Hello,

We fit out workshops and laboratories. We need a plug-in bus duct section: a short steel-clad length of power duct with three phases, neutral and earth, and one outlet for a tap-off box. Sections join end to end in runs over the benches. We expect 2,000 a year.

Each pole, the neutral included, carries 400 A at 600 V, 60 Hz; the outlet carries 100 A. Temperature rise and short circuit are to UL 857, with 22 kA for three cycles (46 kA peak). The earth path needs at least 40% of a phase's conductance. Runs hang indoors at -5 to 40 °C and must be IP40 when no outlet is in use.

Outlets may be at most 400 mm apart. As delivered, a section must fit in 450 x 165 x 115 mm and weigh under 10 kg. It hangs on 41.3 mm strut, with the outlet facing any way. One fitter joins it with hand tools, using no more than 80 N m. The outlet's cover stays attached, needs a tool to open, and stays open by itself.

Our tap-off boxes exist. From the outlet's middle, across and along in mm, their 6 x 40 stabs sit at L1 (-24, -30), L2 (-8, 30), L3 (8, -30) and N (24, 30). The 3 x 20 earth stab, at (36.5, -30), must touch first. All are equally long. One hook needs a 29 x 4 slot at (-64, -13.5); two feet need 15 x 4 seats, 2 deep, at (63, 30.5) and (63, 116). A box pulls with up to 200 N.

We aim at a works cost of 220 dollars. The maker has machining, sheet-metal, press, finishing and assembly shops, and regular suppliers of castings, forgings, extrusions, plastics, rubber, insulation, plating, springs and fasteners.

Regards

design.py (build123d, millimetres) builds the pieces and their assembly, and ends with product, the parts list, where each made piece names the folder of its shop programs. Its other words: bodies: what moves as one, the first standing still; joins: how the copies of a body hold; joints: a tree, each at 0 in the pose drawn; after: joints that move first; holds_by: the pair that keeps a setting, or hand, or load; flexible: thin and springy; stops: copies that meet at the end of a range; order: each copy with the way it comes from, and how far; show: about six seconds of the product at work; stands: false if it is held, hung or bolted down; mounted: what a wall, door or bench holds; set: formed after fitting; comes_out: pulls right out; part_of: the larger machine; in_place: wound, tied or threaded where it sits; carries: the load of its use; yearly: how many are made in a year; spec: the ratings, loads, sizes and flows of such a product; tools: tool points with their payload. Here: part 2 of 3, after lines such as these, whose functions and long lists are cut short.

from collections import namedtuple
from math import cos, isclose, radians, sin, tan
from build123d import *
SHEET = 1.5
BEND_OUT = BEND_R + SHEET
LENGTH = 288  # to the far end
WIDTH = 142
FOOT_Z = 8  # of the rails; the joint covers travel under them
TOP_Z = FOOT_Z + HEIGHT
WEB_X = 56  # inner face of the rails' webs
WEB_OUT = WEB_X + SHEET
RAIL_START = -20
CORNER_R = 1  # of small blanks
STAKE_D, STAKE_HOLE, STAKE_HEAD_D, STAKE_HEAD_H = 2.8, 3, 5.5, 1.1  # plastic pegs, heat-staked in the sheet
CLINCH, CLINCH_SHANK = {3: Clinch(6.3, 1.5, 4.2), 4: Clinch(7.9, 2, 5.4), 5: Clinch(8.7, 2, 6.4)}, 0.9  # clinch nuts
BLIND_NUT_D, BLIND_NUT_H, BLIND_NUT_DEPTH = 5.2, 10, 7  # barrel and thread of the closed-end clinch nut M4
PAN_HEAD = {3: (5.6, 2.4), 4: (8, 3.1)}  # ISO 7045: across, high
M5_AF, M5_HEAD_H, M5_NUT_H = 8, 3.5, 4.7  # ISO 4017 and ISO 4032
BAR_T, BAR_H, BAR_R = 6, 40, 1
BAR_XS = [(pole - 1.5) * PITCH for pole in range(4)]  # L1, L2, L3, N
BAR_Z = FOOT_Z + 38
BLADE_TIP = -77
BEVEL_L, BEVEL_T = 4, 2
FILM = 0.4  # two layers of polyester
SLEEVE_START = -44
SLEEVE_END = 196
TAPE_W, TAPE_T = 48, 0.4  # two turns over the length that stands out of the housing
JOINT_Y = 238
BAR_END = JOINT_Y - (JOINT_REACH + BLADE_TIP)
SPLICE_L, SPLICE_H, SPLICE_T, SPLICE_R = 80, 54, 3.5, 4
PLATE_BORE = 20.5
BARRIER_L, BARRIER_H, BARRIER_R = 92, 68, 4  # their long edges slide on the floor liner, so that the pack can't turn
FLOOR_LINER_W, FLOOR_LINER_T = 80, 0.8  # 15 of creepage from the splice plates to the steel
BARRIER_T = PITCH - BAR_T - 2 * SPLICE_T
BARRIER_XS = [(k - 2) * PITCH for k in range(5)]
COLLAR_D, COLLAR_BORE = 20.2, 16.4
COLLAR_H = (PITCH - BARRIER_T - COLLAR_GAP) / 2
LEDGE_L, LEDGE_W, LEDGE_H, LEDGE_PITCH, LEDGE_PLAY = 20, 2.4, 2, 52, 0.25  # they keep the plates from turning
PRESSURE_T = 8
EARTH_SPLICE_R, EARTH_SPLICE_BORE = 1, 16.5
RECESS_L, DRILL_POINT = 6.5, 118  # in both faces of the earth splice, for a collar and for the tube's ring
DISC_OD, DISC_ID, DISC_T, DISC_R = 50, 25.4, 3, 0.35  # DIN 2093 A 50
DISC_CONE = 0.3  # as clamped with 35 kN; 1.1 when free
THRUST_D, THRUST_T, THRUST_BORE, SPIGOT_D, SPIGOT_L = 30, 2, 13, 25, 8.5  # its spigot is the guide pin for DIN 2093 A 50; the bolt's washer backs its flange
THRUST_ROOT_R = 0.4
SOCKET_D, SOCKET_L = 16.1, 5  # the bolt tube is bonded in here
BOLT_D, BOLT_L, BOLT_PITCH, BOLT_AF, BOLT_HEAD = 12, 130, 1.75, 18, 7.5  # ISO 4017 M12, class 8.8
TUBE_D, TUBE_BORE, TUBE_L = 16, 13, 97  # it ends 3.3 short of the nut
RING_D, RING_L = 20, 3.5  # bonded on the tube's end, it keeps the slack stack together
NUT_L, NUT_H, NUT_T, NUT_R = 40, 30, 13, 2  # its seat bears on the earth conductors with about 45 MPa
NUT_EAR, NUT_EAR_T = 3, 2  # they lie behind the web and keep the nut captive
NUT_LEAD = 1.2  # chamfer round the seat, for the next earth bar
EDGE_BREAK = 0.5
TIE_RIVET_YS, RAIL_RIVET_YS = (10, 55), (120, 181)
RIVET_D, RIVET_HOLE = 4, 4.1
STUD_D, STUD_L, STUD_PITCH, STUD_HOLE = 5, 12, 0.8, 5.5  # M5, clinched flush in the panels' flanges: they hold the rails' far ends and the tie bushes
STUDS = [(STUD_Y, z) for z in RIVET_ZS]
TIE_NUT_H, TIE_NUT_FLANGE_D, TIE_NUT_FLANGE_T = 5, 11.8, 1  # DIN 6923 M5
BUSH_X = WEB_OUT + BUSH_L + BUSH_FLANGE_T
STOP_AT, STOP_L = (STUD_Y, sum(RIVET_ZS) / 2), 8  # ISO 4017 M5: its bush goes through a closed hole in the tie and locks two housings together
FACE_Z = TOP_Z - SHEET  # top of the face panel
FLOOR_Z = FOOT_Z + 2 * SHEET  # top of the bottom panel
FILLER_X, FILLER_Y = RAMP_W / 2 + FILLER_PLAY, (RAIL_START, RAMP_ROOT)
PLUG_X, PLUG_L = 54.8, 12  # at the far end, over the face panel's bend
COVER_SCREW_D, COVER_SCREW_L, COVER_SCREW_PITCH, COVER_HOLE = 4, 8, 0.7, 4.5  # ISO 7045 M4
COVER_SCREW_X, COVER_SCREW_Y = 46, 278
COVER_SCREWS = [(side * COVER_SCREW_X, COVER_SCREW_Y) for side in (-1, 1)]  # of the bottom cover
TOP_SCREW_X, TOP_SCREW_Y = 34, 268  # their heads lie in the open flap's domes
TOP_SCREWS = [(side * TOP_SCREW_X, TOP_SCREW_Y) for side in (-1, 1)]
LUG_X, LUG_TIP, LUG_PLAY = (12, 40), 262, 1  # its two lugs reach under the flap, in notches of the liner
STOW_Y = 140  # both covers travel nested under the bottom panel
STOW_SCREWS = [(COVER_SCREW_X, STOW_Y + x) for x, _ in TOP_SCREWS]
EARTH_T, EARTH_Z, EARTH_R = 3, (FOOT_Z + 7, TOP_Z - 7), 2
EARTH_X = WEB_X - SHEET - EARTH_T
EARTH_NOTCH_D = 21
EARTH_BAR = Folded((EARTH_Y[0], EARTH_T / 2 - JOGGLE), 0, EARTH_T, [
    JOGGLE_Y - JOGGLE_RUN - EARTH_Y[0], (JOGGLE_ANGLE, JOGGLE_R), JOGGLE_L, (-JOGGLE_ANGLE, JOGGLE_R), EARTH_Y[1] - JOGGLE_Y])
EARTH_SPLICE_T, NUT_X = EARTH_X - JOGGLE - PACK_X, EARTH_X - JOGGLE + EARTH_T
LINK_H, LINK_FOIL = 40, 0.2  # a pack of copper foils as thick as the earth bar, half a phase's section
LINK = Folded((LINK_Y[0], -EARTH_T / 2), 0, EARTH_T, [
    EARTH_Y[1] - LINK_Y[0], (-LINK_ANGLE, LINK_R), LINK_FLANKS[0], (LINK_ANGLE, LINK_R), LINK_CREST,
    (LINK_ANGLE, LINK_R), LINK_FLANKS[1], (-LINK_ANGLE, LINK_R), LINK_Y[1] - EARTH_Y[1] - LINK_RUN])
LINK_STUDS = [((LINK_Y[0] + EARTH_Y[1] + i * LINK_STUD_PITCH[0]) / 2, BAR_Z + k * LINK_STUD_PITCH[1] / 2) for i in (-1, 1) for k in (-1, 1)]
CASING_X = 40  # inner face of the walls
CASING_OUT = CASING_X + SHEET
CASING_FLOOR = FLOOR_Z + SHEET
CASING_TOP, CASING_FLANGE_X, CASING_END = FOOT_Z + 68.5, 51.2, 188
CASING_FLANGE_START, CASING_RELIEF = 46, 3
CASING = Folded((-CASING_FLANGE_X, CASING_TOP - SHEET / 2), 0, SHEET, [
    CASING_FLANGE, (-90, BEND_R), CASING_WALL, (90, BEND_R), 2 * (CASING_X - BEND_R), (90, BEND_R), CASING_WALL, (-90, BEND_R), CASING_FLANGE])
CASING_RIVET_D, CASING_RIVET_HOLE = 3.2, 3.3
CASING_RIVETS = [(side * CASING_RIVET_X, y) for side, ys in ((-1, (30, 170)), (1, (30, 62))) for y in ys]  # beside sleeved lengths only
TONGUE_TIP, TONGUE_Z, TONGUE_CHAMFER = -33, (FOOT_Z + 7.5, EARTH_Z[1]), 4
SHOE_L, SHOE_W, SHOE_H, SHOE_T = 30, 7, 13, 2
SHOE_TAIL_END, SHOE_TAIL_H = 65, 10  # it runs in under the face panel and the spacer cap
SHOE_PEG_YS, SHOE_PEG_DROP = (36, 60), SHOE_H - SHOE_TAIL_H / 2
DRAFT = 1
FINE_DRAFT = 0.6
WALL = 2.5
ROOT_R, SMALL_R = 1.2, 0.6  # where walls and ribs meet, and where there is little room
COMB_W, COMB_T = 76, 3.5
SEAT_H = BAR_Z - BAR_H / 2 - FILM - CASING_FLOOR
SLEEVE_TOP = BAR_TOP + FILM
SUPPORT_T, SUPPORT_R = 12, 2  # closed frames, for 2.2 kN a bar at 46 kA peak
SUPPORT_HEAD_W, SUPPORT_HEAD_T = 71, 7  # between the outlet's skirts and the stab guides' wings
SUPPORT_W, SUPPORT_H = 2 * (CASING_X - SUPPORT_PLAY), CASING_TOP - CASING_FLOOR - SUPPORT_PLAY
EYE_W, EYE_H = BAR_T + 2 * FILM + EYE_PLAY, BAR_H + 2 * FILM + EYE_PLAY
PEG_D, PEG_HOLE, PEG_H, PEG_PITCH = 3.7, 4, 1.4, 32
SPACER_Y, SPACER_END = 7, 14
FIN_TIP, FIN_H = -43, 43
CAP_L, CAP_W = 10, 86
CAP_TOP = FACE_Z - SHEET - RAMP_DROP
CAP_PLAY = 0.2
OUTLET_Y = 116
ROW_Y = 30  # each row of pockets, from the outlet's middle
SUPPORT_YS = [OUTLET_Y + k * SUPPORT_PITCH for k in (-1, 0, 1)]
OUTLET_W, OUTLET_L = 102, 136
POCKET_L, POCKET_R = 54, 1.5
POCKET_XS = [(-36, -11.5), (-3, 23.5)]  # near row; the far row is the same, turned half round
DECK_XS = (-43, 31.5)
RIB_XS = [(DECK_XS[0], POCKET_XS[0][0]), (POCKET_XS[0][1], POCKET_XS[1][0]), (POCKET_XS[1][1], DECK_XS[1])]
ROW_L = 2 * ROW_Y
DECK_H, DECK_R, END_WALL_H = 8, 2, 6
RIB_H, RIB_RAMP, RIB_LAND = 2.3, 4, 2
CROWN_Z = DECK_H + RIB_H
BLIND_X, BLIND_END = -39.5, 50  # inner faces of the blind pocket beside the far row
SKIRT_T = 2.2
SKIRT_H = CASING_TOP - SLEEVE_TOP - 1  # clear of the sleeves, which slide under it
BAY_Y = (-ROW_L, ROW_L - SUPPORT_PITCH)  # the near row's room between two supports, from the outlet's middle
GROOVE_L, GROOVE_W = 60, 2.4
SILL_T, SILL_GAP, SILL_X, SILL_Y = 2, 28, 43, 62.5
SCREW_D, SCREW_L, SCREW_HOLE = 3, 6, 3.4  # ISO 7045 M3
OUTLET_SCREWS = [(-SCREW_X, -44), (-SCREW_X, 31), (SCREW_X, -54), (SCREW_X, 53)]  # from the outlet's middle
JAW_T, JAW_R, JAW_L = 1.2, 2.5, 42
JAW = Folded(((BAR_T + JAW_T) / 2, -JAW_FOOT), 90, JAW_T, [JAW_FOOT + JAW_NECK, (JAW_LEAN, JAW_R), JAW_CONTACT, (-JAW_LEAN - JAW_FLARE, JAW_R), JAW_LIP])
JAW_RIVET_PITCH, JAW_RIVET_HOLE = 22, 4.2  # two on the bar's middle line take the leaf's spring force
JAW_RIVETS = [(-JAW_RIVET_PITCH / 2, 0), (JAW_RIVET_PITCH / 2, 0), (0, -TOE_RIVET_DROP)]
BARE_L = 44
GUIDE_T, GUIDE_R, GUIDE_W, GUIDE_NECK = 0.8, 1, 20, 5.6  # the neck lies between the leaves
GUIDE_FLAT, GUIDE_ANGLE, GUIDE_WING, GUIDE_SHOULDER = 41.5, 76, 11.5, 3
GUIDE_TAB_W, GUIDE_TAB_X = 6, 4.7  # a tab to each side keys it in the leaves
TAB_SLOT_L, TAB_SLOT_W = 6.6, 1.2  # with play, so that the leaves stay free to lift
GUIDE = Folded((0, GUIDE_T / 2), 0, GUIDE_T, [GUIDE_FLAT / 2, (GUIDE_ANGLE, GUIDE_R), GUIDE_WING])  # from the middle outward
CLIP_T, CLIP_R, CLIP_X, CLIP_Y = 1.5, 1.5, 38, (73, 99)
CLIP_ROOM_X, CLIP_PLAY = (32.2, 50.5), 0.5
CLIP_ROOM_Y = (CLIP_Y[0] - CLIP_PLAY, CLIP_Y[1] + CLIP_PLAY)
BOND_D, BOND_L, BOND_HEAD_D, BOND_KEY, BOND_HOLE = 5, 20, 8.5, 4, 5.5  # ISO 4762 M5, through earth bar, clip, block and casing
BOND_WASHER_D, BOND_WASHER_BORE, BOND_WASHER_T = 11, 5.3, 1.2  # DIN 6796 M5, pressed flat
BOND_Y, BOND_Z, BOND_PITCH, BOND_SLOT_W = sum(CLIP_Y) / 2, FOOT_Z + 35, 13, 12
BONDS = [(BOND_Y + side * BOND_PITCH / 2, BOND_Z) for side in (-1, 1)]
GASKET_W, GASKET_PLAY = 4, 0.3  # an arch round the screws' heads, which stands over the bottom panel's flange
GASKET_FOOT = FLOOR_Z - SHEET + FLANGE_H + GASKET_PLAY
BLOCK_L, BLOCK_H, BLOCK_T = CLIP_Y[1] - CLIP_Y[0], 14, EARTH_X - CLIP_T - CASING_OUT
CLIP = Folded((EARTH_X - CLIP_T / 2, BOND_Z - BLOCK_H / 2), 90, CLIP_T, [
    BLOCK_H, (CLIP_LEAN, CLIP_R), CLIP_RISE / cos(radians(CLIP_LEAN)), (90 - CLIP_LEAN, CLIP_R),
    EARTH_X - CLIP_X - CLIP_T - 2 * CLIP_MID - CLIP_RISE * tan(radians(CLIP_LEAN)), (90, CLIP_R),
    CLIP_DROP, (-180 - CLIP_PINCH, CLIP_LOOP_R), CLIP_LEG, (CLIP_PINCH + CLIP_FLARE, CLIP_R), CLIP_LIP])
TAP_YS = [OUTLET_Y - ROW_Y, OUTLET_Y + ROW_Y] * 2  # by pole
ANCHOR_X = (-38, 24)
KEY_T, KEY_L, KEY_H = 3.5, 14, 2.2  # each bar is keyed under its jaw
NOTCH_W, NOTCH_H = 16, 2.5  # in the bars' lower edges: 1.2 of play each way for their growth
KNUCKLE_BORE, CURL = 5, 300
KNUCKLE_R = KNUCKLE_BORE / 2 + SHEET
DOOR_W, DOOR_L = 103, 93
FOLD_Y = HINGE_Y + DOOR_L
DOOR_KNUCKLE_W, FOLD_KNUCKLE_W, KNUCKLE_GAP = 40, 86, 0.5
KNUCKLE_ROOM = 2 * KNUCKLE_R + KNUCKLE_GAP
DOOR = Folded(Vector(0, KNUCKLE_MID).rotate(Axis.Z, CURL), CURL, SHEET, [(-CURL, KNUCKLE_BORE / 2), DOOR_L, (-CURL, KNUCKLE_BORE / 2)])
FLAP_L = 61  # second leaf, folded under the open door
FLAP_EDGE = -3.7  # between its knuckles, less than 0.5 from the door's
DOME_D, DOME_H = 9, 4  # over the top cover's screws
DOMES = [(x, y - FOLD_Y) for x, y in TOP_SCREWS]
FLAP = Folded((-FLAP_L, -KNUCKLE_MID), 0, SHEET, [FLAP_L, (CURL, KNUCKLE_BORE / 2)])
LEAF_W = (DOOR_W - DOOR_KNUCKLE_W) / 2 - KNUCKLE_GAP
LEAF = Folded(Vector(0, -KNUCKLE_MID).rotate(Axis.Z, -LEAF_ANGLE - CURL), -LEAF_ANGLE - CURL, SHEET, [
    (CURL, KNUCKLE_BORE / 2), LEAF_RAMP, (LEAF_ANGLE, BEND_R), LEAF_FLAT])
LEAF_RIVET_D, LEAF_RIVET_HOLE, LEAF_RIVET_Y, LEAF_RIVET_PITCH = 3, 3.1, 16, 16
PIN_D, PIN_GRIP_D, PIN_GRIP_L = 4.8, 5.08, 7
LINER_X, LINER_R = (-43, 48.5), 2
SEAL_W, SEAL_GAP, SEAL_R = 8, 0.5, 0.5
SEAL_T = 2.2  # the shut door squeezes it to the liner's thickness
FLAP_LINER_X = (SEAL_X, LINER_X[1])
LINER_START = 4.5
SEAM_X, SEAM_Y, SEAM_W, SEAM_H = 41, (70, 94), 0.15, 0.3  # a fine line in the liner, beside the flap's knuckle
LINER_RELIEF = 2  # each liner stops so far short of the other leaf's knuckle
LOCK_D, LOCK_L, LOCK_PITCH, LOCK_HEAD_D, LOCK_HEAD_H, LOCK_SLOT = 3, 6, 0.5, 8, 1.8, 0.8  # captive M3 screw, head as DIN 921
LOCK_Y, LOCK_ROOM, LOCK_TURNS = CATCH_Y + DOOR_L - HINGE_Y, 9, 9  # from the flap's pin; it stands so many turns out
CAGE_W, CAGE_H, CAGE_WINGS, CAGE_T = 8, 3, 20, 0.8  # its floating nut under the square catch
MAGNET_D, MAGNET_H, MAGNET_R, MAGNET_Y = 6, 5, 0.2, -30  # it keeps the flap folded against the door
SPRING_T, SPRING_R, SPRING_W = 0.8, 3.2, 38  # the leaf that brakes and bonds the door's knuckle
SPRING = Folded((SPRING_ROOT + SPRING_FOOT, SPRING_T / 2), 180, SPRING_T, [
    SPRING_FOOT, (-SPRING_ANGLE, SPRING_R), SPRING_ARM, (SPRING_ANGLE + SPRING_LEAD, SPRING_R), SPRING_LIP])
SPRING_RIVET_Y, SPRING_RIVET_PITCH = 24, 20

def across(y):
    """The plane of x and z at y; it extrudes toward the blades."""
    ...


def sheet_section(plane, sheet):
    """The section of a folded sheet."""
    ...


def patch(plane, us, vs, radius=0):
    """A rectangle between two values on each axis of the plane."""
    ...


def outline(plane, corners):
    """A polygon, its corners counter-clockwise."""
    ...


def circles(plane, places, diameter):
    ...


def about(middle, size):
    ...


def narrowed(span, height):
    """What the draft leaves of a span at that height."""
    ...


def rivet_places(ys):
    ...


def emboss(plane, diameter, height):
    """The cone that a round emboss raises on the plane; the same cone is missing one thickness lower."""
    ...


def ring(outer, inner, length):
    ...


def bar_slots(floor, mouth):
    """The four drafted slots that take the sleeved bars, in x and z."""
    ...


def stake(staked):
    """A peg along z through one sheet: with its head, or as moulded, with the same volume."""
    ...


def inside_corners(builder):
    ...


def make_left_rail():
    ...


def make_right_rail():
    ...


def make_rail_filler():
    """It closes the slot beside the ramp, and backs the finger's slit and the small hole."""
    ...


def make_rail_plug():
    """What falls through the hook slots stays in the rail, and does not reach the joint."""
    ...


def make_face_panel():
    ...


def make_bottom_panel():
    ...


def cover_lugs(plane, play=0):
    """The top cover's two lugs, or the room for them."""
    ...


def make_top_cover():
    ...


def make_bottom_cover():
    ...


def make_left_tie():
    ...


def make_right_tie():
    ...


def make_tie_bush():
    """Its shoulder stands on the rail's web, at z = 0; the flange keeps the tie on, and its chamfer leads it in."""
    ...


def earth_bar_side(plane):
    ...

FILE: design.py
def make_earth_bar():
    with BuildPart() as bar:
        extrude(sheet_section(Plane.YX, EARTH_BAR), TOP_Z, dir=(0, 0, 1))
        extrude(earth_bar_side(Plane.YZ.offset(-EARTH_T)), 3 * EARTH_T, mode=Mode.INTERSECT)
    return bar.part


def make_earth_link():
    """The expansion piece between the earth bar and the joint pack. Its foils are press-welded into two solid palms
    and lie loose in the loop; the pack is drawn as one"""
    with BuildPart() as link:
        extrude(sheet_section(Plane.YX.offset(-BAR_Z), LINK), LINK_H / 2, both=True)
        fillet(link.edges().filter_by(Axis.X), EARTH_R)
        extrude(circles(Plane.YZ, [(JOINT_Y, BAR_Z)], EARTH_NOTCH_D), EARTH_T, both=True, mode=Mode.SUBTRACT)
        extrude(circles(Plane.YZ, LINK_STUDS, STUD_HOLE), -EARTH_T, mode=Mode.SUBTRACT)
    return link.part


def gasket_corners():
    """In y and z; its opening is that of the right rail's slot."""
    (near, far), top = about(BOND_Y, BOND_PITCH + BOND_SLOT_W), BOND_Z + BOND_SLOT_W / 2
    return [(near - GASKET_W, GASKET_FOOT), (near, GASKET_FOOT), (near, top), (far, top), (far, GASKET_FOOT),
            (far + GASKET_W, GASKET_FOOT), (far + GASKET_W, top + GASKET_W), (near - GASKET_W, top + GASKET_W)]


def make_slot_gasket():
    """It closes the gap between the earth bar and the right rail, round the slot for the earth screws."""
    with BuildPart() as gasket:
        extrude(outline(Plane.XY, gasket_corners()), SEAL_T)
        fillet(gasket.edges().filter_by(Axis.Z), SEAL_R)
    return gasket.part


def shoe_holes(side):
    """The right tongue carries its shoe on top and the left one below."""
    z = TONGUE_Z[1] - SHOE_PEG_DROP if side > 0 else TONGUE_Z[0] + SHOE_PEG_DROP
    return [(TONGUE_TIP + y, z) for y in SHOE_PEG_YS]


def casing_peg_holes():
    """For the end spacer and the supports, and for the anchors under the taps."""
    return [(x, y) for y in [SPACER_Y, *SUPPORT_YS] for x in about(0, PEG_PITCH)] + list(zip(BAR_XS, TAP_YS))


def casing_screw_holes():
    return [(x, OUTLET_Y + y) for x, y in OUTLET_SCREWS]


def tongue_corners():
    """The wall in front of its flange, with the notch that locates the spacer cap."""
    (low, high), back = TONGUE_Z, CASING_FLANGE_START - CASING_RELIEF
    notch_near, notch_far = about(SPACER_Y, CAP_L + 2 * CAP_PLAY)
    return [(TONGUE_TIP + TONGUE_CHAMFER, low), (back, low), (back, high), (notch_far, high), (notch_far, CAP_TOP - WALL), (notch_near, CAP_TOP - WALL),
            (notch_near, high), (TONGUE_TIP + TONGUE_CHAMFER, high), (TONGUE_TIP, high - TONGUE_CHAMFER), (TONGUE_TIP, low + TONGUE_CHAMFER)]


def make_earth_casing():
    with BuildPart() as casing:
        extrude(sheet_section(across(CASING_END), CASING), CASING_END - RAIL_START, dir=(0, -1, 0))
        extrude(patch(Plane.YZ, (RAIL_START, CASING_FLANGE_START), (CASING_TOP - BEND_OUT - SHEET, TOP_Z)), WIDTH, both=True, mode=Mode.SUBTRACT)
        for side, x in ((-1, -CASING_OUT), (1, CASING_X)):
            extrude(outline(Plane.YZ.offset(x), tongue_corners()), SHEET)
            extrude(circles(Plane.YZ.offset(x), shoe_holes(side), STAKE_HOLE), SHEET, mode=Mode.SUBTRACT)
        extrude(circles(Plane.XY, CASING_RIVETS, CASING_RIVET_HOLE), CASING_FLOOR, mode=Mode.SUBTRACT)
        extrude(circles(Plane.XY, casing_peg_holes(), PEG_HOLE), CASING_FLOOR, mode=Mode.SUBTRACT)
        extrude(circles(Plane.XY, casing_screw_holes(), CLINCH[SCREW_D].hole), TOP_Z, mode=Mode.SUBTRACT)
        # The earth clip straddles the right wall
        extrude(patch(Plane.YZ, CLIP_ROOM_Y, (CASING_TOP - BEND_OUT - SHEET, TOP_Z)), WIDTH, mode=Mode.SUBTRACT)
        extrude(circles(Plane.YZ, BONDS, CLINCH[BOND_D].hole), WIDTH, mode=Mode.SUBTRACT)
    return casing.part


def make_guide_shoe(staked=True):
    """It guides the joint cover onto a tongue. The origin is the tongue's outer top corner."""
    tail_top = SHOE_TAIL_H - SHOE_H
    with BuildPart() as shoe:
        extrude(outline(Plane.YZ, [(TONGUE_CHAMFER, -SHOE_H), (SHOE_TAIL_END, -SHOE_H), (SHOE_TAIL_END, tail_top), (SHOE_L, tail_top),
                                   (SHOE_L, 0), (TONGUE_CHAMFER, 0)]), SHOE_T, taper=DRAFT)
        extrude(patch(Plane.YZ, (0, SHOE_L), (-SHOE_T, 0)), SHOE_W, taper=DRAFT)
        fillet(inside_corners(shoe).sort_by(SortBy.LENGTH)[-1], SMALL_R)
        extrude(outline(Plane.XY, [(1, 0), (1, -1), (SHOE_W + 1, -1), (SHOE_W + 1, SHOE_W)]), SHOE_H, both=True, mode=Mode.SUBTRACT)
        with Locations(*[Plane((0, y, -SHOE_PEG_DROP), z_dir=(-1, 0, 0)) for y in SHOE_PEG_YS]):
            add(stake(staked))
    return shoe.part


def make_earth_clip():
    """It rises from the earth bar, reaches over the casing's wall and ends in a loop that grips the plug's earth stab from both sides."""
    with BuildPart() as clip:
        extrude(sheet_section(across(CLIP_Y[1]), CLIP), CLIP_Y[1] - CLIP_Y[0], dir=(0, -1, 0))
        fillet(clip.edges().filter_by(lambda edge: isclose(edge.length, CLIP_T)), CORNER_R)
        extrude(circles(Plane.YZ, BONDS, BOND_HOLE), EARTH_X, mode=Mode.SUBTRACT)
    return clip.part


def make_earth_block():
    """It fills the gap between the clip's foot and the casing."""
    with BuildPart() as block:
        extrude(patch(Plane.XY, about(0, BLOCK_L), about(0, BLOCK_H)), BLOCK_T)
        with GridLocations(BOND_PITCH, 0, 2, 1):
            Hole(BOND_HOLE / 2)
    return block.part


# ---- Conductors
def bus_bar(tap_y):
    """A bar on edge about the y axis, bevelled at both ends to enter a joint pack."""
    with BuildPart() as bar:
        extrude(patch(across(BAR_END), about(0, BAR_T), about(0, BAR_H), BAR_R), BAR_END - BLADE_TIP)
        with BuildSketch():
            Polygon((BAR_T / 2 - BEVEL_T, BLADE_TIP), (BAR_T / 2, BLADE_TIP), (BAR_T / 2, BLADE_TIP + BEVEL_L), align=None)
            Polygon((BAR_T / 2, BAR_END - BEVEL_L), (BAR_T / 2, BAR_END), (BAR_T / 2 - BEVEL_T, BAR_END), align=None)
            mirror(about=Plane.YZ)
        extrude(amount=BAR_H, both=True, mode=Mode.SUBTRACT)
        extrude(circles(Plane.YZ, [(tap_y + y, z) for y, z in JAW_RIVETS], JAW_RIVET_HOLE), BAR_T, both=True, mode=Mode.SUBTRACT)
        # Notch for the anchor's key
        extrude(patch(Plane.YZ, about(tap_y, NOTCH_W), about(-BAR_H / 2, 2 * NOTCH_H)), BAR_T, both=True, mode=Mode.SUBTRACT)
    return bar.part


def make_bus_bar_a():
    return bus_bar(TAP_YS[0])


def make_bus_bar_b():
    return bus_bar(TAP_YS[1])


def sleeve(length, inner=0, outer=FILM):
    """Insulation round a bar, from y = 0, between two distances from the metal."""
    with BuildPart() as film:
        with BuildSketch(across(length)):
            RectangleRounded(BAR_T + 2 * outer, BAR_H + 2 * outer, BAR_R + outer)
            RectangleRounded(BAR_T + 2 * inner, BAR_H + 2 * inner, BAR_R + inner, mode=Mode.SUBTRACT)
        extrude(amount=length)
    return film.part


def make_front_sleeve_a():
    return sleeve(TAP_YS[0] - BARE_L / 2 - SLEEVE_START)


def make_front_sleeve_b():
    return sleeve(TAP_YS[1] - BARE_L / 2 - SLEEVE_START)


def make_rear_sleeve_a():
    return sleeve(SLEEVE_END - TAP_YS[0] - BARE_L / 2)


def make_rear_sleeve_b():
    return sleeve(SLEEVE_END - TAP_YS[1] - BARE_L / 2)


def make_end_tape():
    """It guards the film where the section is handled and joined."""
    return sleeve(TAPE_W, FILM, FILM + TAPE_T)


def make_jaw_leaf():
    """Half of an outlet jaw. It leans in to a waist, where it bears on a 6 mm stab along one line. The origin is the middle of the bar's top edge."""
    with BuildPart() as leaf:
        extrude(sheet_section(Plane.XZ, JAW), JAW_L / 2, both=True)
        fillet(leaf.edges().filter_by(lambda edge: isclose(edge.length, JAW_T)), CORNER_R)
        extrude(circles(Plane.YZ, [(y, z - BAR_H / 2) for y, z in JAW_RIVETS], JAW_RIVET_HOLE), BAR_T, mode=Mode.SUBTRACT)
        with BuildSketch(Plane.YZ):
            with Locations((0, GUIDE_T / 2)):
                SlotOverall(TAB_SLOT_L, TAB_SLOT_W)
        extrude(amount=BAR_T, mode=Mode.SUBTRACT)
    return leaf.part


def make_stab_guide():
    """The floor of a jaw, with a wing at each end that leads the stab in lengthwise."""
    bend = GUIDE_R + GUIDE_T / 2
    root = (0, GUIDE_FLAT / 2 + bend * sin(radians(GUIDE_ANGLE)), GUIDE_T / 2 + bend * (1 - cos(radians(GUIDE_ANGLE))))
    wing = Plane(root, x_dir=(1, 0, 0), z_dir=Vector(0, 0, 1).rotate(Axis.X, GUIDE_ANGLE))
    with BuildPart() as guide:
        extrude(sheet_section(Plane.YZ, GUIDE), GUIDE_NECK / 2, both=True)
        extrude(patch(wing, about(0, GUIDE_W), (GUIDE_SHOULDER, GUIDE_WING), GUIDE_R), GUIDE_T / 2, both=True)
        mirror(about=Plane.XZ)
        extrude(patch(Plane.XY, (-GUIDE_TAB_X, GUIDE_TAB_X), about(0, GUIDE_TAB_W)), GUIDE_T)
    return guide.part


# ---- Mouldings
def make_bar_support():
    """A frame with an eye for each bar, so that fault forces close inside it. The casing's walls back it."""
    shoulder = SEAT_H + EYE_H + 2 * EDGE_BREAK
    with BuildPart() as frame:
        with BuildSketch(Plane.XZ) as face:
            add(patch(Plane.XY, about(0, SUPPORT_W), (0, SUPPORT_H - SKIRT_H - SMALL_R)))
            add(patch(Plane.XY, about(0, SUPPORT_HEAD_W), (0, SUPPORT_H)))
            fillet(face.vertices(), SUPPORT_R)
            with Locations(*[(x, SEAT_H + EYE_H / 2) for x in BAR_XS]):
                RectangleRounded(EYE_W, EYE_H, BAR_R + FILM, mode=Mode.SUBTRACT)
        extrude(amount=SUPPORT_T / 2, taper=FINE_DRAFT)
        chamfer([edge for eye in frame.faces().sort_by(Axis.Y)[0].inner_wires() for edge in eye.edges()], EDGE_BREAK)
        # The head tapers
        extrude(outline(Plane.YZ, [(-SUPPORT_T / 2, shoulder), (-SUPPORT_HEAD_T / 2, SUPPORT_H), (-SUPPORT_T / 2, SUPPORT_H)]), SUPPORT_W, both=True, mode=Mode.SUBTRACT)
        mirror(about=Plane.XZ)
        extrude(circles(Plane.XY, [(x, 0) for x in about(0, PEG_PITCH)], PEG_D), PEG_H, both=True)
    return frame.part


def make_bar_anchor():
    """It covers the earthed floor under one row of jaws. Its two keys stop the bars while the joint is slack; once that is
    clamped, the joint before locates them and the keys stand free. The origin lies under the outlet's middle."""
    keys = [(x, -ROW_Y) for x in BAR_XS[::2]]
    with BuildPart() as anchor:
        extrude(patch(Plane.XY, ANCHOR_X, BAY_Y, WALL), WALL, taper=DRAFT)
        for x, y in keys:
            extrude(patch(Plane.XY, about(x, KEY_T), about(y, KEY_L)), SEAT_H + FILM + KEY_H, taper=DRAFT)
        fillet(inside_corners(anchor), ROOT_R)
        extrude(circles(Plane.XY, keys, PEG_D), -PEG_H)
    return anchor.part


def make_end_spacer():
    """A comb that closes the casing's mouth, with a tray and four fins that run out beside the phases' blades. The origin lies under the comb."""
    with BuildPart() as spacer:
        extrude(patch(Plane.XY, about(0, COMB_W), (TONGUE_TIP - SPACER_Y, SPACER_END - SPACER_Y)), WALL, taper=FINE_DRAFT)
        extrude(patch(Plane.XY, about(0, COMB_W), about(0, COMB_T)), FIN_H, taper=FINE_DRAFT)
        for x in BARRIER_XS[:-1]:
            extrude(patch(Plane.XY, about(x, COMB_T), (FIN_TIP - SPACER_Y, 0)), FIN_H, taper=FINE_DRAFT)
        fillet(inside_corners(spacer), ROOT_R)
        extrude(bar_slots(SEAT_H, FIN_H), COMB_T, both=True, mode=Mode.SUBTRACT)
        extrude(circles(Plane.XY, [(x, 0) for x in about(0, PEG_PITCH)], PEG_D), -PEG_H)
    return spacer.part


def make_spacer_cap():
    """The comb over the end spacer, lying on its back."""
    height = CAP_TOP - CASING_FLOOR - FIN_H - CAP_PLAY
    with BuildPart() as cap:
        extrude(patch(Plane.XY, about(0, CAP_W), about(0, CAP_L)), WALL, taper=DRAFT)
        extrude(patch(Plane.XY, about(0, COMB_W), about(0, COMB_T)), height, taper=DRAFT)
        fillet(inside_corners(cap), ROOT_R)
        extrude(bar_slots(CAP_TOP - SLEEVE_TOP, height), COMB_T, both=True, mode=Mode.SUBTRACT)
    return cap.part

def make_outlet_insulator():
    """Four staggered pockets between crowned ribs, on a flange whose underside is z = 0."""
    turns = [Plane.XY, Plane.XY.rotated((0, 0, 180))]
    pocket_y, row_y = about(-ROW_Y, POCKET_L), (-ROW_L, SKIRT_T / 2)
    crown_y = about(-ROW_Y, POCKET_L - 2 * (RIB_LAND + RIB_RAMP))
    core_shoulder = DECK_H - RIB_H * (RIB_LAND + RIB_RAMP) / RIB_RAMP
    land = ROW_Y - POCKET_L / 2 + RIB_LAND
    skirt_x = (POCKET_XS[0][0] - SKIRT_T, POCKET_XS[-1][1] + SKIRT_T)
    cores = [(x0 + SKIRT_T, x1 - SKIRT_T) for x0, x1 in RIB_XS]
    with BuildPart() as block:
        extrude(patch(Plane.XY, about(0, OUTLET_W), about(0, OUTLET_L), WALL), WALL, taper=DRAFT)
        for row in turns:
            extrude(patch(row, DECK_XS, row_y, DECK_R), CROWN_Z, taper=DRAFT)
        # The crowns ramp down at both ends of each row
        with BuildSketch(Plane.YZ):
            with GridLocations(ROW_L, 0, 3, 1):
                Polygon((-land, DECK_H), (land, DECK_H), (land + RIB_RAMP, CROWN_Z), (-land - RIB_RAMP, CROWN_Z), align=None)
        extrude(amount=OUTLET_W, both=True, mode=Mode.SUBTRACT)
        # Walls of the blind pocket
        extrude(outline(Plane.XY, [(BLIND_X - SKIRT_T, 0), (BLIND_X, 0), (BLIND_X, BLIND_END), (-DECK_XS[1] + WALL, BLIND_END),
                                   (-DECK_XS[1] + WALL, BLIND_END + SKIRT_T), (BLIND_X - SKIRT_T, BLIND_END + SKIRT_T)]), DECK_H, taper=DRAFT)
        # Sills under the window's ends, open in the middle for a screwdriver
        for row in turns:
            for xs in ((-SILL_X, -SILL_GAP / 2), (SILL_GAP / 2, SILL_X)):
                extrude(patch(row, xs, about(-SILL_Y, SILL_T)), CROWN_Z, taper=DRAFT)
        fillet(inside_corners(block).filter_by_position(Axis.Z, *about(WALL, ROOT_R)), SMALL_R)
        for row in turns:
            for xs in POCKET_XS:
                extrude(patch(row.offset(CROWN_Z), xs, pocket_y, POCKET_R), -CROWN_Z, taper=DRAFT, mode=Mode.SUBTRACT)
                # The end walls lie lower than the ribs
                floor = narrowed(xs, CROWN_Z - END_WALL_H)
                with BuildSketch(Plane(row.origin, x_dir=row.x_dir, z_dir=-row.y_dir).offset(-row_y[1])) as saddle:
                    Polygon((floor[0], END_WALL_H), (floor[1], END_WALL_H), (xs[1], CROWN_Z), (xs[0], CROWN_Z), align=None)
                    fillet(saddle.vertices().group_by(Axis.Y)[0], SMALL_R)
                extrude(amount=ROW_L + SKIRT_T, mode=Mode.SUBTRACT)
            # The ribs are cored from below
            for core_x in cores:
                levels = ((0, pocket_y), (core_shoulder, pocket_y), (DECK_H, crown_y))
                loft([patch(row.offset(z), narrowed(core_x, z), narrowed(ys, z)) for z, ys in levels], ruled=True, mode=Mode.SUBTRACT)
                inner_edges = block.edges(Select.LAST).filter_by_position(Axis.Z, SMALL_R, CROWN_Z)
                fillet(inner_edges.filter_by(lambda edge: edge.length > core_x[1] - core_x[0]), SMALL_R)
        # A groove between the rows cores their wall and lengthens the creepage
        extrude(patch(Plane.XY.offset(DECK_H), about(0, GROOVE_L), about(0, GROOVE_W)), WALL - DECK_H, taper=DRAFT, mode=Mode.SUBTRACT)
        # A skirt under each row. The middle support closes its inner end; its outer wall runs on, between the stab guide and the casing
        for row in turns:
            with BuildSketch(row):
                add(patch(Plane.XY, skirt_x, BAY_Y, SMALL_R))
                add(patch(Plane.XY, (skirt_x[0], POCKET_XS[0][0]), (-ROW_Y, -BAY_Y[1]), SMALL_R))
                for xs, radius in ((POCKET_XS[0], POCKET_R), (cores[1], 0), (POCKET_XS[1], POCKET_R)):
                    add(patch(Plane.XY, xs, (pocket_y[0], 0), radius), mode=Mode.SUBTRACT)
            extrude(amount=-SKIRT_H, taper=DRAFT)
        # Room for the earth clip
        extrude(patch(Plane.XY, (CLIP_ROOM_X[0], OUTLET_W), [y - OUTLET_Y for y in CLIP_ROOM_Y], SMALL_R), WALL, taper=-DRAFT, mode=Mode.SUBTRACT)
        extrude(circles(Plane.XY, OUTLET_SCREWS, SCREW_HOLE), WALL, mode=Mode.SUBTRACT)
    return block.part


# ---- Joint pack: each piece lies about the bolt's axis, z, with its length along x
def make_joint_insulator():
    with BuildPart() as plate:
        with BuildSketch():
            RectangleRounded(BARRIER_L, BARRIER_H, BARRIER_R)
        extrude(amount=BARRIER_T / 2, taper=DRAFT)
        with BuildSketch(Plane.XY.offset(BARRIER_T / 2)):
            Circle(COLLAR_D / 2)
        extrude(amount=COLLAR_H, taper=DRAFT)
        with BuildSketch(Plane.XY.offset(BARRIER_T / 2)):
            with GridLocations(LEDGE_PITCH, SPLICE_H + LEDGE_W + 2 * LEDGE_PLAY, 2, 2):
                Rectangle(LEDGE_L, LEDGE_W)
        extrude(amount=LEDGE_H, taper=DRAFT)
        with BuildSketch():
            Circle(COLLAR_BORE / 2)
        extrude(amount=BARRIER_T / 2 + COLLAR_H, taper=-FINE_DRAFT, mode=Mode.SUBTRACT)
        mirror(about=Plane.XY)
    return plate.part


def make_splice_plate():
    with BuildPart() as plate:
        with BuildSketch():
            RectangleRounded(SPLICE_L, SPLICE_H, SPLICE_R)
            Circle(PLATE_BORE / 2, mode=Mode.SUBTRACT)
        extrude(amount=SPLICE_T)
    return plate.part


def make_pressure_plate():
    with BuildPart() as plate:
        with BuildSketch():
            RectangleRounded(SPLICE_L, SPLICE_H, SPLICE_R)
            Circle(PLATE_BORE / 2, mode=Mode.SUBTRACT)
        extrude(amount=PRESSURE_T)
    return plate.part


def earth_splice_corners():
    """Its section, with a lead-in at each end."""
    half, top = SPLICE_L / 2, EARTH_SPLICE_T
    right = [(half, 0), (half, top - BEVEL_T), (half - BEVEL_L, top)]
    return right + [(-x, z) for x, z in reversed(right)]


def make_earth_splice():
    """The pack's right outer plate; it bridges the earth link and the next section's earth bar."""
    with BuildPart() as plate:
        with BuildSketch(Plane.XZ) as section:
            Polygon(*earth_splice_corners(), align=None)
            fillet(section.vertices(), EARTH_SPLICE_R)
        extrude(amount=SPLICE_H / 2, both=True)
        Hole(EARTH_SPLICE_BORE / 2)
        point = PLATE_BORE / 2 / tan(radians(DRILL_POINT / 2))
        with BuildSketch(Plane.XZ):
            Polygon((0, 0), (PLATE_BORE / 2, 0), (PLATE_BORE / 2, RECESS_L), (0, RECESS_L + point), align=None)
            mirror(about=Plane.XZ.offset(-EARTH_SPLICE_T / 2))
        revolve(axis=Axis.Z, mode=Mode.SUBTRACT)
    return plate.part


def make_bolt_tube():
    return ring(TUBE_D, TUBE_BORE, TUBE_L)


def make_tube_ring():
    return ring(RING_D, SOCKET_D, RING_L)


def make_floor_liner():
    """It lies on the bottom panel under the pack, from the casing to the far end."""
    with BuildPart() as liner:
        extrude(patch(Plane.XY, about(0, FLOOR_LINER_W), (0, LENGTH - CASING_END), CORNER_R), FLOOR_LINER_T)
    return liner.part


def make_thrust_washer():
    """Its spigot centres the disc springs and carries the bolt tube. With the bolt drawn, the whole pack slides out of the far end as one."""
    with BuildPart() as washer:
        extrude(circles(Plane.XY, [(0, 0)], THRUST_D), THRUST_T)
        extrude(circles(Plane.XY, [(0, 0)], SPIGOT_D), -SPIGOT_L)
        rims = washer.edges().filter_by(GeomType.CIRCLE)
        root = rims.group_by(Axis.Z)[1].sort_by(SortBy.RADIUS)[:1]
        chamfer(rims - root, EDGE_BREAK)
        fillet(root, THRUST_ROOT_R)
        with Locations(-Plane.XY.offset(-SPIGOT_L)):
            CounterBoreHole(THRUST_BORE / 2, SOCKET_D / 2, SOCKET_L)
    return washer.part


def make_joint_nut():
    """It bears on the earth link and the next earth bar at z = 0, and the right rail's window keeps it from turning."""
    with BuildPart() as nut:
        with BuildSketch():
            RectangleRounded(NUT_L, NUT_H, NUT_R)
        extrude(amount=NUT_T)
        chamfer(nut.edges().group_by(Axis.Z)[-1], EDGE_BREAK)
        with BuildSketch():
            RectangleRounded(NUT_L + 2 * NUT_EAR, NUT_H, NUT_R)
        extrude(amount=NUT_EAR_T)
        chamfer(nut.edges().group_by(Axis.Z)[0], NUT_LEAD)
        Hole(BOLT_D / 2)
    return nut.part


# ---- Door: each piece lies about the axis of its pin, x, as it does when the door is open
def beside_knuckle(y, width):
    """What is cut away on both sides of a middle knuckle."""
    with BuildSketch() as sketch:
        with Locations((0, y)):
            Rectangle(DOOR_W, KNUCKLE_ROOM)
            Rectangle(width, KNUCKLE_ROOM, mode=Mode.SUBTRACT)
    return sketch.sketch


def make_door():
    with BuildPart() as door:
        extrude(sheet_section(Plane.YZ, DOOR), DOOR_W / 2, both=True)
        extrude(beside_knuckle(0, DOOR_KNUCKLE_W), KNUCKLE_BORE, both=True, mode=Mode.SUBTRACT)
        extrude(beside_knuckle(DOOR_L, FOLD_KNUCKLE_W), KNUCKLE_BORE, both=True, mode=Mode.SUBTRACT)
    return door.part


def make_flap():
    with BuildPart() as flap:
        extrude(sheet_section(Plane.YZ, FLAP), DOOR_W / 2, both=True)
        extrude(patch(Plane.XY, about(0, FOLD_KNUCKLE_W + 2 * KNUCKLE_GAP), (FLAP_EDGE, KNUCKLE_ROOM / 2)), KNUCKLE_BORE, both=True, mode=Mode.SUBTRACT)
        extrude(circles(Plane.YZ, [(0, 0)], KNUCKLE_ROOM), FOLD_KNUCKLE_W / 2 + KNUCKLE_GAP, both=True, mode=Mode.SUBTRACT)
        extrude(circles(Plane.XY, [(0, LOCK_Y)], LOCK_ROOM), -KNUCKLE_R, mode=Mode.SUBTRACT)
        for x, y in DOMES:
            dome = Plane((x, y, -KNUCKLE_BORE / 2))
            add(emboss(dome, DOME_D, DOME_H))
            add(emboss(dome.offset(-SHEET), DOME_D, DOME_H), mode=Mode.SUBTRACT)
    return flap.part


def make_hinge_leaf():
    with BuildPart() as leaf:
        extrude(sheet_section(Plane.YZ, LEAF), LEAF_W / 2, both=True)
        fillet(leaf.edges().filter_by(Axis.Z).group_by(Axis.Y)[-1], CORNER_R)
        extrude(circles(Plane.XY, [(x, LEAF_RIVET_Y) for x in about(0, LEAF_RIVET_PITCH)], LEAF_RIVET_HOLE), -2 * KNUCKLE_R, mode=Mode.SUBTRACT)
    return leaf.part


def make_hinge_pin():
    """Along z; the knurled end, from z = 0, is pressed into the outer knuckle."""
    with BuildPart() as pin:
        extrude(circles(Plane.XY, [(0, 0)], PIN_D), DOOR_W)
        extrude(circles(Plane.XY, [(0, 0)], PIN_GRIP_D), PIN_GRIP_L)
        chamfer(pin.edges().group_by(Axis.Z)[-1], EDGE_BREAK)
    return pin.part


def make_door_liner():
    """It stiffens the door, and lies on the face panel round the window when the door is shut."""
    with BuildPart() as liner:
        extrude(patch(Plane.XY, LINER_X, (LINER_START, DOOR_L + LINER_RELIEF), LINER_R), SHEET)
        extrude(patch(Plane.XY, (FOLD_KNUCKLE_W / 2, DOOR_W), about(DOOR_L, 2 * LINER_RELIEF)), SHEET, mode=Mode.SUBTRACT)
        extrude(patch(Plane.XY.offset(SHEET), about(SEAM_X, SEAM_W), SEAM_Y), -SEAM_H, mode=Mode.SUBTRACT)
    return liner.part


def make_door_seal():
    """It closes the window's left notch, beside the liner."""
    with BuildPart() as seal:
        extrude(patch(Plane.XY, (0, SEAL_W), (LINER_START, DOOR_L), SEAL_R), SEAL_T)
    return seal.part


def make_flap_liner():
    """It butts on the door's liner when the flap is unfolded, so that the one screw, captive in its tapped hole, holds both leaves flat."""
    with BuildPart() as liner:
        extrude(patch(Plane.XY, FLAP_LINER_X, (-FLAP_L, 0), LINER_R), SHEET)
        extrude(patch(Plane.XY, about(0, FOLD_KNUCKLE_W + 2 * KNUCKLE_GAP), about(0, 2 * LINER_RELIEF)), SHEET, mode=Mode.SUBTRACT)
        extrude(cover_lugs(Plane((0, -FOLD_Y, 0)), LUG_PLAY), SHEET, dir=(0, 0, 1), mode=Mode.SUBTRACT)
        extrude(circles(Plane.XY, [(0, LOCK_Y)], LOCK_D), SHEET, mode=Mode.SUBTRACT)
    return liner.part


def make_door_spring():
    """It lies on the face panel, at z = 0, and presses on the door's knuckle with about 170 N: the door stays where it is put, whichever way the duct hangs."""
    with BuildPart() as spring:
        extrude(sheet_section(Plane.YZ, SPRING), SPRING_W / 2, both=True)
        fillet(spring.edges().filter_by(lambda edge: isclose(edge.length, SPRING_T)), CORNER_R)
        extrude(circles(Plane.XY, [(x, SPRING_RIVET_Y) for x in about(0, SPRING_RIVET_PITCH)], LEAF_RIVET_HOLE), SPRING_T, mode=Mode.SUBTRACT)
    return spring.part


# ---- Bought parts
def make_blind_rivet(d, grip):
    """As set, with its mandrel: the dome stands on z = 0, the bulb lies behind the grip."""
    with BuildPart() as rivet:
        with BuildSketch(Plane.XZ):
            with BuildLine():
                Polyline((1.05 * d, 0.15 * d), (1.05 * d, 0), (d / 2, 0), (d / 2, -grip), (0.7 * d, -grip), (0.72 * d, -grip - 0.4 * d), (0.5 * d, -grip - d),
                         (0.35 * d, -grip - 1.4 * d), (0, -grip - 1.4 * d), (0, 0.15 * d), (0.3 * d, 0.15 * d), (0.3 * d, 0.4 * d))
                ThreePointArc((0.3 * d, 0.4 * d), (0.68 * d, 0.33 * d), (1.05 * d, 0.15 * d))
            make_face()
        revolve(axis=Axis.Z)
    return rivet.part


def make_solid_rivet(d, grip):
    """As set, a round head at each end."""
    with BuildPart() as rivet:
        with BuildSketch(Plane.XZ):
            with BuildLine():
                Polyline((0.875 * d, 0), (d / 2, 0), (d / 2, -grip), (0.875 * d, -grip))
                TangentArc((0, -grip - 0.6 * d), (0.875 * d, -grip), tangent=(1, 0))
                Line((0, -grip - 0.6 * d), (0, 0.6 * d))
                TangentArc((0, 0.6 * d), (0.875 * d, 0), tangent=(1, 0))
            make_face()
        revolve(axis=Axis.Z)
    return rivet.part


def shank(d, length):
    with BuildPart() as screw:
        extrude(circles(Plane.XY, [(0, 0)], d), -length)
        chamfer(screw.edges().group_by(Axis.Z)[0], 0.12 * d)
    return screw.part


def make_pan_screw(d, length):
    head_d, head_h = PAN_HEAD[d]
    with BuildPart() as screw:
        extrude(circles(Plane.XY, [(0, 0)], head_d), head_h)
        fillet(screw.edges().group_by(Axis.Z)[-1], head_h / 2)
        add(shank(d, length))
        with BuildSketch(Plane.XY.offset(head_h)):
            Rectangle(d, d / 4)
            Rectangle(d / 4, d)
        extrude(amount=-head_h / 2, mode=Mode.SUBTRACT)
    return screw.part


def make_earth_screw():
    with BuildPart() as screw:
        extrude(circles(Plane.XY, [(0, 0)], BOND_HEAD_D), BOND_D)
        chamfer(screw.edges().group_by(Axis.Z)[-1], EDGE_BREAK)
        add(shank(BOND_D, BOND_L))
        with BuildSketch(Plane.XY.offset(BOND_D)):
            RegularPolygon(BOND_KEY / 2, 6, major_radius=False)
        extrude(amount=-0.55 * BOND_D, mode=Mode.SUBTRACT)
    return screw.part


def make_door_screw():
    """The waist under its head, which turns freely in the flap liner, is left off"""
    with BuildPart() as screw:
        extrude(circles(Plane.XY, [(0, 0)], LOCK_HEAD_D), LOCK_HEAD_H)
        fillet(screw.edges().group_by(Axis.Z)[-1], EDGE_BREAK)
        add(shank(LOCK_D, LOCK_L))
        extrude(patch(Plane.XY.offset(LOCK_HEAD_H), about(0, LOCK_SLOT), about(0, 2 * LOCK_HEAD_D)), -LOCK_HEAD_H / 2, mode=Mode.SUBTRACT)
    return screw.part


def make_door_nut():
    """Nut and cage are drawn as one"""
    with BuildPart() as nut:
        extrude(patch(Plane.XY, about(0, CAGE_WINGS), about(0, CAGE_W), CORNER_R), CAGE_T)
        extrude(patch(Plane.XY, about(0, CAGE_W), about(0, CAGE_W)), CAGE_H)
        Hole(LOCK_D / 2)
    return nut.part


def make_flap_magnet():
    with BuildPart() as magnet:
        extrude(circles(Plane.XY, [(0, 0)], MAGNET_D), MAGNET_H)
        chamfer(magnet.edges().filter_by(GeomType.CIRCLE), MAGNET_R)
    return magnet.part


def make_clinch_nut(d):
    with BuildPart() as nut:
        extrude(circles(Plane.XY, [(0, 0)], CLINCH[d].d), CLINCH[d].height)
        extrude(circles(Plane.XY, [(0, 0)], CLINCH[d].hole), -CLINCH_SHANK)
        Hole(d / 2)
    return nut.part


def make_stow_nut():
    """Its end is closed, so the housing stays shut when the covers' screws have gone to the joint."""
    with BuildPart() as nut:
        add(make_clinch_nut(COVER_SCREW_D))
        extrude(circles(Plane.XY, [(0, 0)], BLIND_NUT_D), BLIND_NUT_H)
        chamfer(nut.edges().group_by(Axis.Z)[-1], EDGE_BREAK)
        extrude(circles(Plane.XY, [(0, 0)], COVER_SCREW_D), BLIND_NUT_DEPTH, mode=Mode.SUBTRACT)
    return nut.part


def make_clinch_stud():
    with BuildPart() as stud:
        extrude(circles(Plane.XY, [(0, 0)], STUD_D), STUD_L)
        chamfer(stud.edges().group_by(Axis.Z)[-1], 0.12 * STUD_D)
    return stud.part


def hexagon(flats, height):
    """A head or nut on z = 0, with its top corners chamfered."""
    with BuildPart() as head:
        with BuildSketch():
            RegularPolygon(flats / 2, 6, major_radius=False)
        extrude(amount=height)
        Cone(0.475 * flats + height / tan(radians(30)), 0.475 * flats, height, align=(Align.CENTER, Align.CENTER, Align.MIN), mode=Mode.INTERSECT)
    return head.part


def make_link_nut():
    with BuildPart() as nut:
        add(hexagon(M5_AF, M5_NUT_H))
        mirror(about=Plane.XY.offset(M5_NUT_H / 2), mode=Mode.INTERSECT)
        Hole(STUD_D / 2)
    return nut.part


def make_stop_screw():
    with BuildPart() as screw:
        add(hexagon(M5_AF, M5_HEAD_H))
        add(shank(STUD_D, STOP_L))
    return screw.part


def make_flange_nut():
    with BuildPart() as nut:
        add(hexagon(M5_AF, TIE_NUT_H))
        extrude(circles(Plane.XY, [(0, 0)], TIE_NUT_FLANGE_D), TIE_NUT_FLANGE_T)
        with Locations((0, 0, TIE_NUT_FLANGE_T)):
            Cone(TIE_NUT_FLANGE_D / 2, 0.475 * M5_AF, 0.22 * (TIE_NUT_FLANGE_D - M5_AF), align=(Align.CENTER, Align.CENTER, Align.MIN))
        Hole(STUD_D / 2)
    return nut.part


def make_joint_bolt():
    with BuildPart() as bolt:
        with BuildSketch():
            RegularPolygon(BOLT_AF / 2, 6, major_radius=False)
        extrude(amount=BOLT_HEAD)
        Cone(BOLT_AF / 2 + BOLT_HEAD / tan(radians(30)), BOLT_AF / 2 - 0.1, BOLT_HEAD, align=(Align.CENTER, Align.CENTER, Align.MIN), mode=Mode.INTERSECT)
        extrude(circles(Plane.XY, [(0, 0)], BOLT_D), -BOLT_L)
        chamfer(bolt.edges().group_by(Axis.Z)[0], EDGE_BREAK)
    return bolt.part


def make_disc_spring():
    with BuildPart() as disc:
        with BuildSketch(Plane.XZ) as section:
            Polygon((DISC_OD / 2, 0), (DISC_OD / 2, DISC_T), (DISC_ID / 2, DISC_T + DISC_CONE), (DISC_ID / 2, DISC_CONE), align=None)
            fillet(section.vertices(), DISC_R)
        revolve(axis=Axis.Z)
    return disc.part


def facing(side, x, y=JOINT_Y, z=BAR_Z):
    """A place whose z points across the duct to that side, and whose x lies along it."""
    return Plane((x, y, z), x_dir=(0, 1, 0), z_dir=(side, 0, 0)).location


def stowed(holes, outside, z, way):
    """A cover lies along the duct, hung by the holes at that y, with its outside, which was at that height and looked that way, upward at z."""
    return Plane((COVER_SCREW_X, STOW_Y, z), x_dir=(0, way, 0), z_dir=(0, 0, way)).location * Location((0, -holes, -outside))


if __name__ == "__main__":
    bar_a, bar_b, jaw_leaf, stab_guide = make_bus_bar_a(), make_bus_bar_b(), make_jaw_leaf(), make_stab_guide()
    front_a, front_b, rear_a, rear_b = make_front_sleeve_a(), make_front_sleeve_b(), make_rear_sleeve_a(), make_rear_sleeve_b()
    tape, shoe, support, anchor = make_end_tape(), make_guide_shoe(), make_bar_support(), make_bar_anchor()
    barrier, splice, disc = make_joint_insulator(), make_splice_plate(), make_disc_spring()
    hinge_leaf, hinge_pin = make_hinge_leaf(), make_hinge_pin()
    left_rail_rivet, left_tie_rivet = make_blind_rivet(RIVET_D, 2 * SHEET), make_blind_rivet(RIVET_D, 3 * SHEET)
    right_rail_rivet, right_tie_rivet = make_blind_rivet(RIVET_D, 2 * SHEET + EARTH_T), make_blind_rivet(RIVET_D, 3 * SHEET + EARTH_T)
    casing_rivet, jaw_rivet = make_blind_rivet(CASING_RIVET_D, 2 * SHEET), make_solid_rivet(RIVET_D, BAR_T + 2 * JAW_T)
    hinge_rivet, stud, tie_nut = make_solid_rivet(LEAF_RIVET_D, 2 * SHEET), make_clinch_stud(), make_flange_nut()
    spring_rivet = make_solid_rivet(LEAF_RIVET_D, SHEET + SPRING_T)
    outlet_screw, outlet_nut = make_pan_screw(SCREW_D, SCREW_L), make_clinch_nut(SCREW_D)
    cover_screw, cover_nut = make_pan_screw(COVER_SCREW_D, COVER_SCREW_L), make_clinch_nut(COVER_SCREW_D)
    earth_screw, m5_clinch_nut, conical_washer = make_earth_screw(), make_clinch_nut(BOND_D), ring(BOND_WASHER_D, BOND_WASHER_BORE, BOND_WASHER_T)
    bush, stop_screw, link_nut, stow_nut = make_tie_bush(), make_stop_screw(), make_link_nut(), make_stow_nut()
    filler, plug = make_rail_filler(), make_rail_plug()
    taps = list(zip(BAR_XS, TAP_YS))
    cover_nuts = [(COVER_SCREWS, FLOOR_Z, 0), (TOP_SCREWS, FACE_Z - SHEET, 180)]

    assembly = Compound(children=[
        Location() * make_bottom_panel(),  # Bottom panel-1
        Location() * make_face_panel(),  # Face panel-1
        Location() * make_left_rail(),  # Left rail-1
        Location() * make_right_rail(),  # Right rail-1
        *[Location((0, sum(FILLER_Y) / 2, 0), (0, 0, turn)) * filler for turn in (180, 0)],  # Rail filler
        *[Location((0, LENGTH - PLUG_L / 2, 0), (0, 0, turn)) * plug for turn in (180, 0)],  # Rail plug
        Location() * make_left_tie(),  # Left tie-1
        Location() * make_right_tie(),  # Right tie-1
        *[facing(-1, -WEB_OUT, y, z) * left_rail_rivet for y, z in rivet_places(RAIL_RIVET_YS)],  # Left rail rivet
        *[facing(1, WEB_OUT, y, z) * right_rail_rivet for y, z in rivet_places(RAIL_RIVET_YS[:1])],  # Right rail rivet
        *[facing(1, WEB_OUT, y, z) * left_rail_rivet for y, z in rivet_places(RAIL_RIVET_YS[1:])],  # Far rail rivet
        *[facing(-1, -WEB_OUT - SHEET, y, z) * left_tie_rivet for y, z in rivet_places(TIE_RIVET_YS)],  # Left tie rivet
        *[facing(1, WEB_OUT + SHEET, y, z) * right_tie_rivet for y, z in rivet_places(TIE_RIVET_YS)],  # Right tie rivet
        *[facing(side, side * (WEB_X - SHEET), y, z) * stud for y, z in STUDS for side in (-1, 1)],  # Tie stud
        *[facing(side, side * WEB_OUT, y, z) * bush for side in (-1, 1) for y, z in [*STUDS, STOP_AT]],  # Tie bush
        *[facing(side, side * BUSH_X, y, z) * tie_nut for side in (-1, 1) for y, z in STUDS],  # Tie nut
        *[facing(-side, side * WEB_X, *STOP_AT) * m5_clinch_nut for side in (-1, 1)],  # Stop nut
        *[facing(side, side * BUSH_X, *STOP_AT) * conical_washer for side in (-1, 1)],  # Stop washer
        *[facing(side, side * (BUSH_X + BOND_WASHER_T), *STOP_AT) * stop_screw for side in (-1, 1)],  # Stop screw
        *[Location((x, y, z), (turn, 0, 0)) * cover_nut for places, z, turn in cover_nuts for x, y in places],  # Cover nut
        *[Location((x, y, FLOOR_Z)) * stow_nut for x, y in STOW_SCREWS],  # Stow nut
        stowed(TOP_SCREW_Y, TOP_Z, FOOT_Z + SHEET, 1) * make_top_cover(),  # Top cover-1
        stowed(COVER_SCREW_Y, FOOT_Z, FOOT_Z, -1) * make_bottom_cover(),  # Bottom cover-1
        *[Location((x, y, z), (180, 0, 0)) * cover_screw for places, z in ((COVER_SCREWS, FOOT_Z + SHEET), (STOW_SCREWS, FOOT_Z - SHEET)) for x, y in places],  # Cover screw
        Location((EARTH_X, 0, 0)) * make_earth_bar(),  # Earth bar-1
        Location((EARTH_X, 0, 0)) * make_earth_link(),  # Earth link-1
        *[facing(-1, EARTH_X + EARTH_T, y, z) * stud for y, z in LINK_STUDS],  # Link stud
        *[facing(-1, EARTH_X - EARTH_T, y, z) * conical_washer for y, z in LINK_STUDS],  # Link washer
        *[facing(-1, EARTH_X - EARTH_T - BOND_WASHER_T, y, z) * link_nut for y, z in LINK_STUDS],  # Link nut
        facing(1, EARTH_X + EARTH_T, 0, 0) * make_slot_gasket(),  # Slot gasket-1
        Location() * make_earth_casing(),  # Earth casing-1
        *[Location((x, y, FOOT_Z + SHEET), (180, 0, 0)) * casing_rivet for x, y in CASING_RIVETS],  # Casing rivet
        Location((-CASING_OUT, TONGUE_TIP, TONGUE_Z[0]), (0, 180, 0)) * shoe,  # Guide shoe-1
        Location((CASING_OUT, TONGUE_TIP, TONGUE_Z[1])) * shoe,  # Guide shoe-2
        Location((0, SPACER_Y, CASING_FLOOR)) * make_end_spacer(),  # End spacer-1
        Location((0, SPACER_Y, CAP_TOP), (0, 180, 0)) * make_spacer_cap(),  # Spacer cap-1
        *[Location((0, y, CASING_FLOOR)) * support for y in SUPPORT_YS],  # Bar support
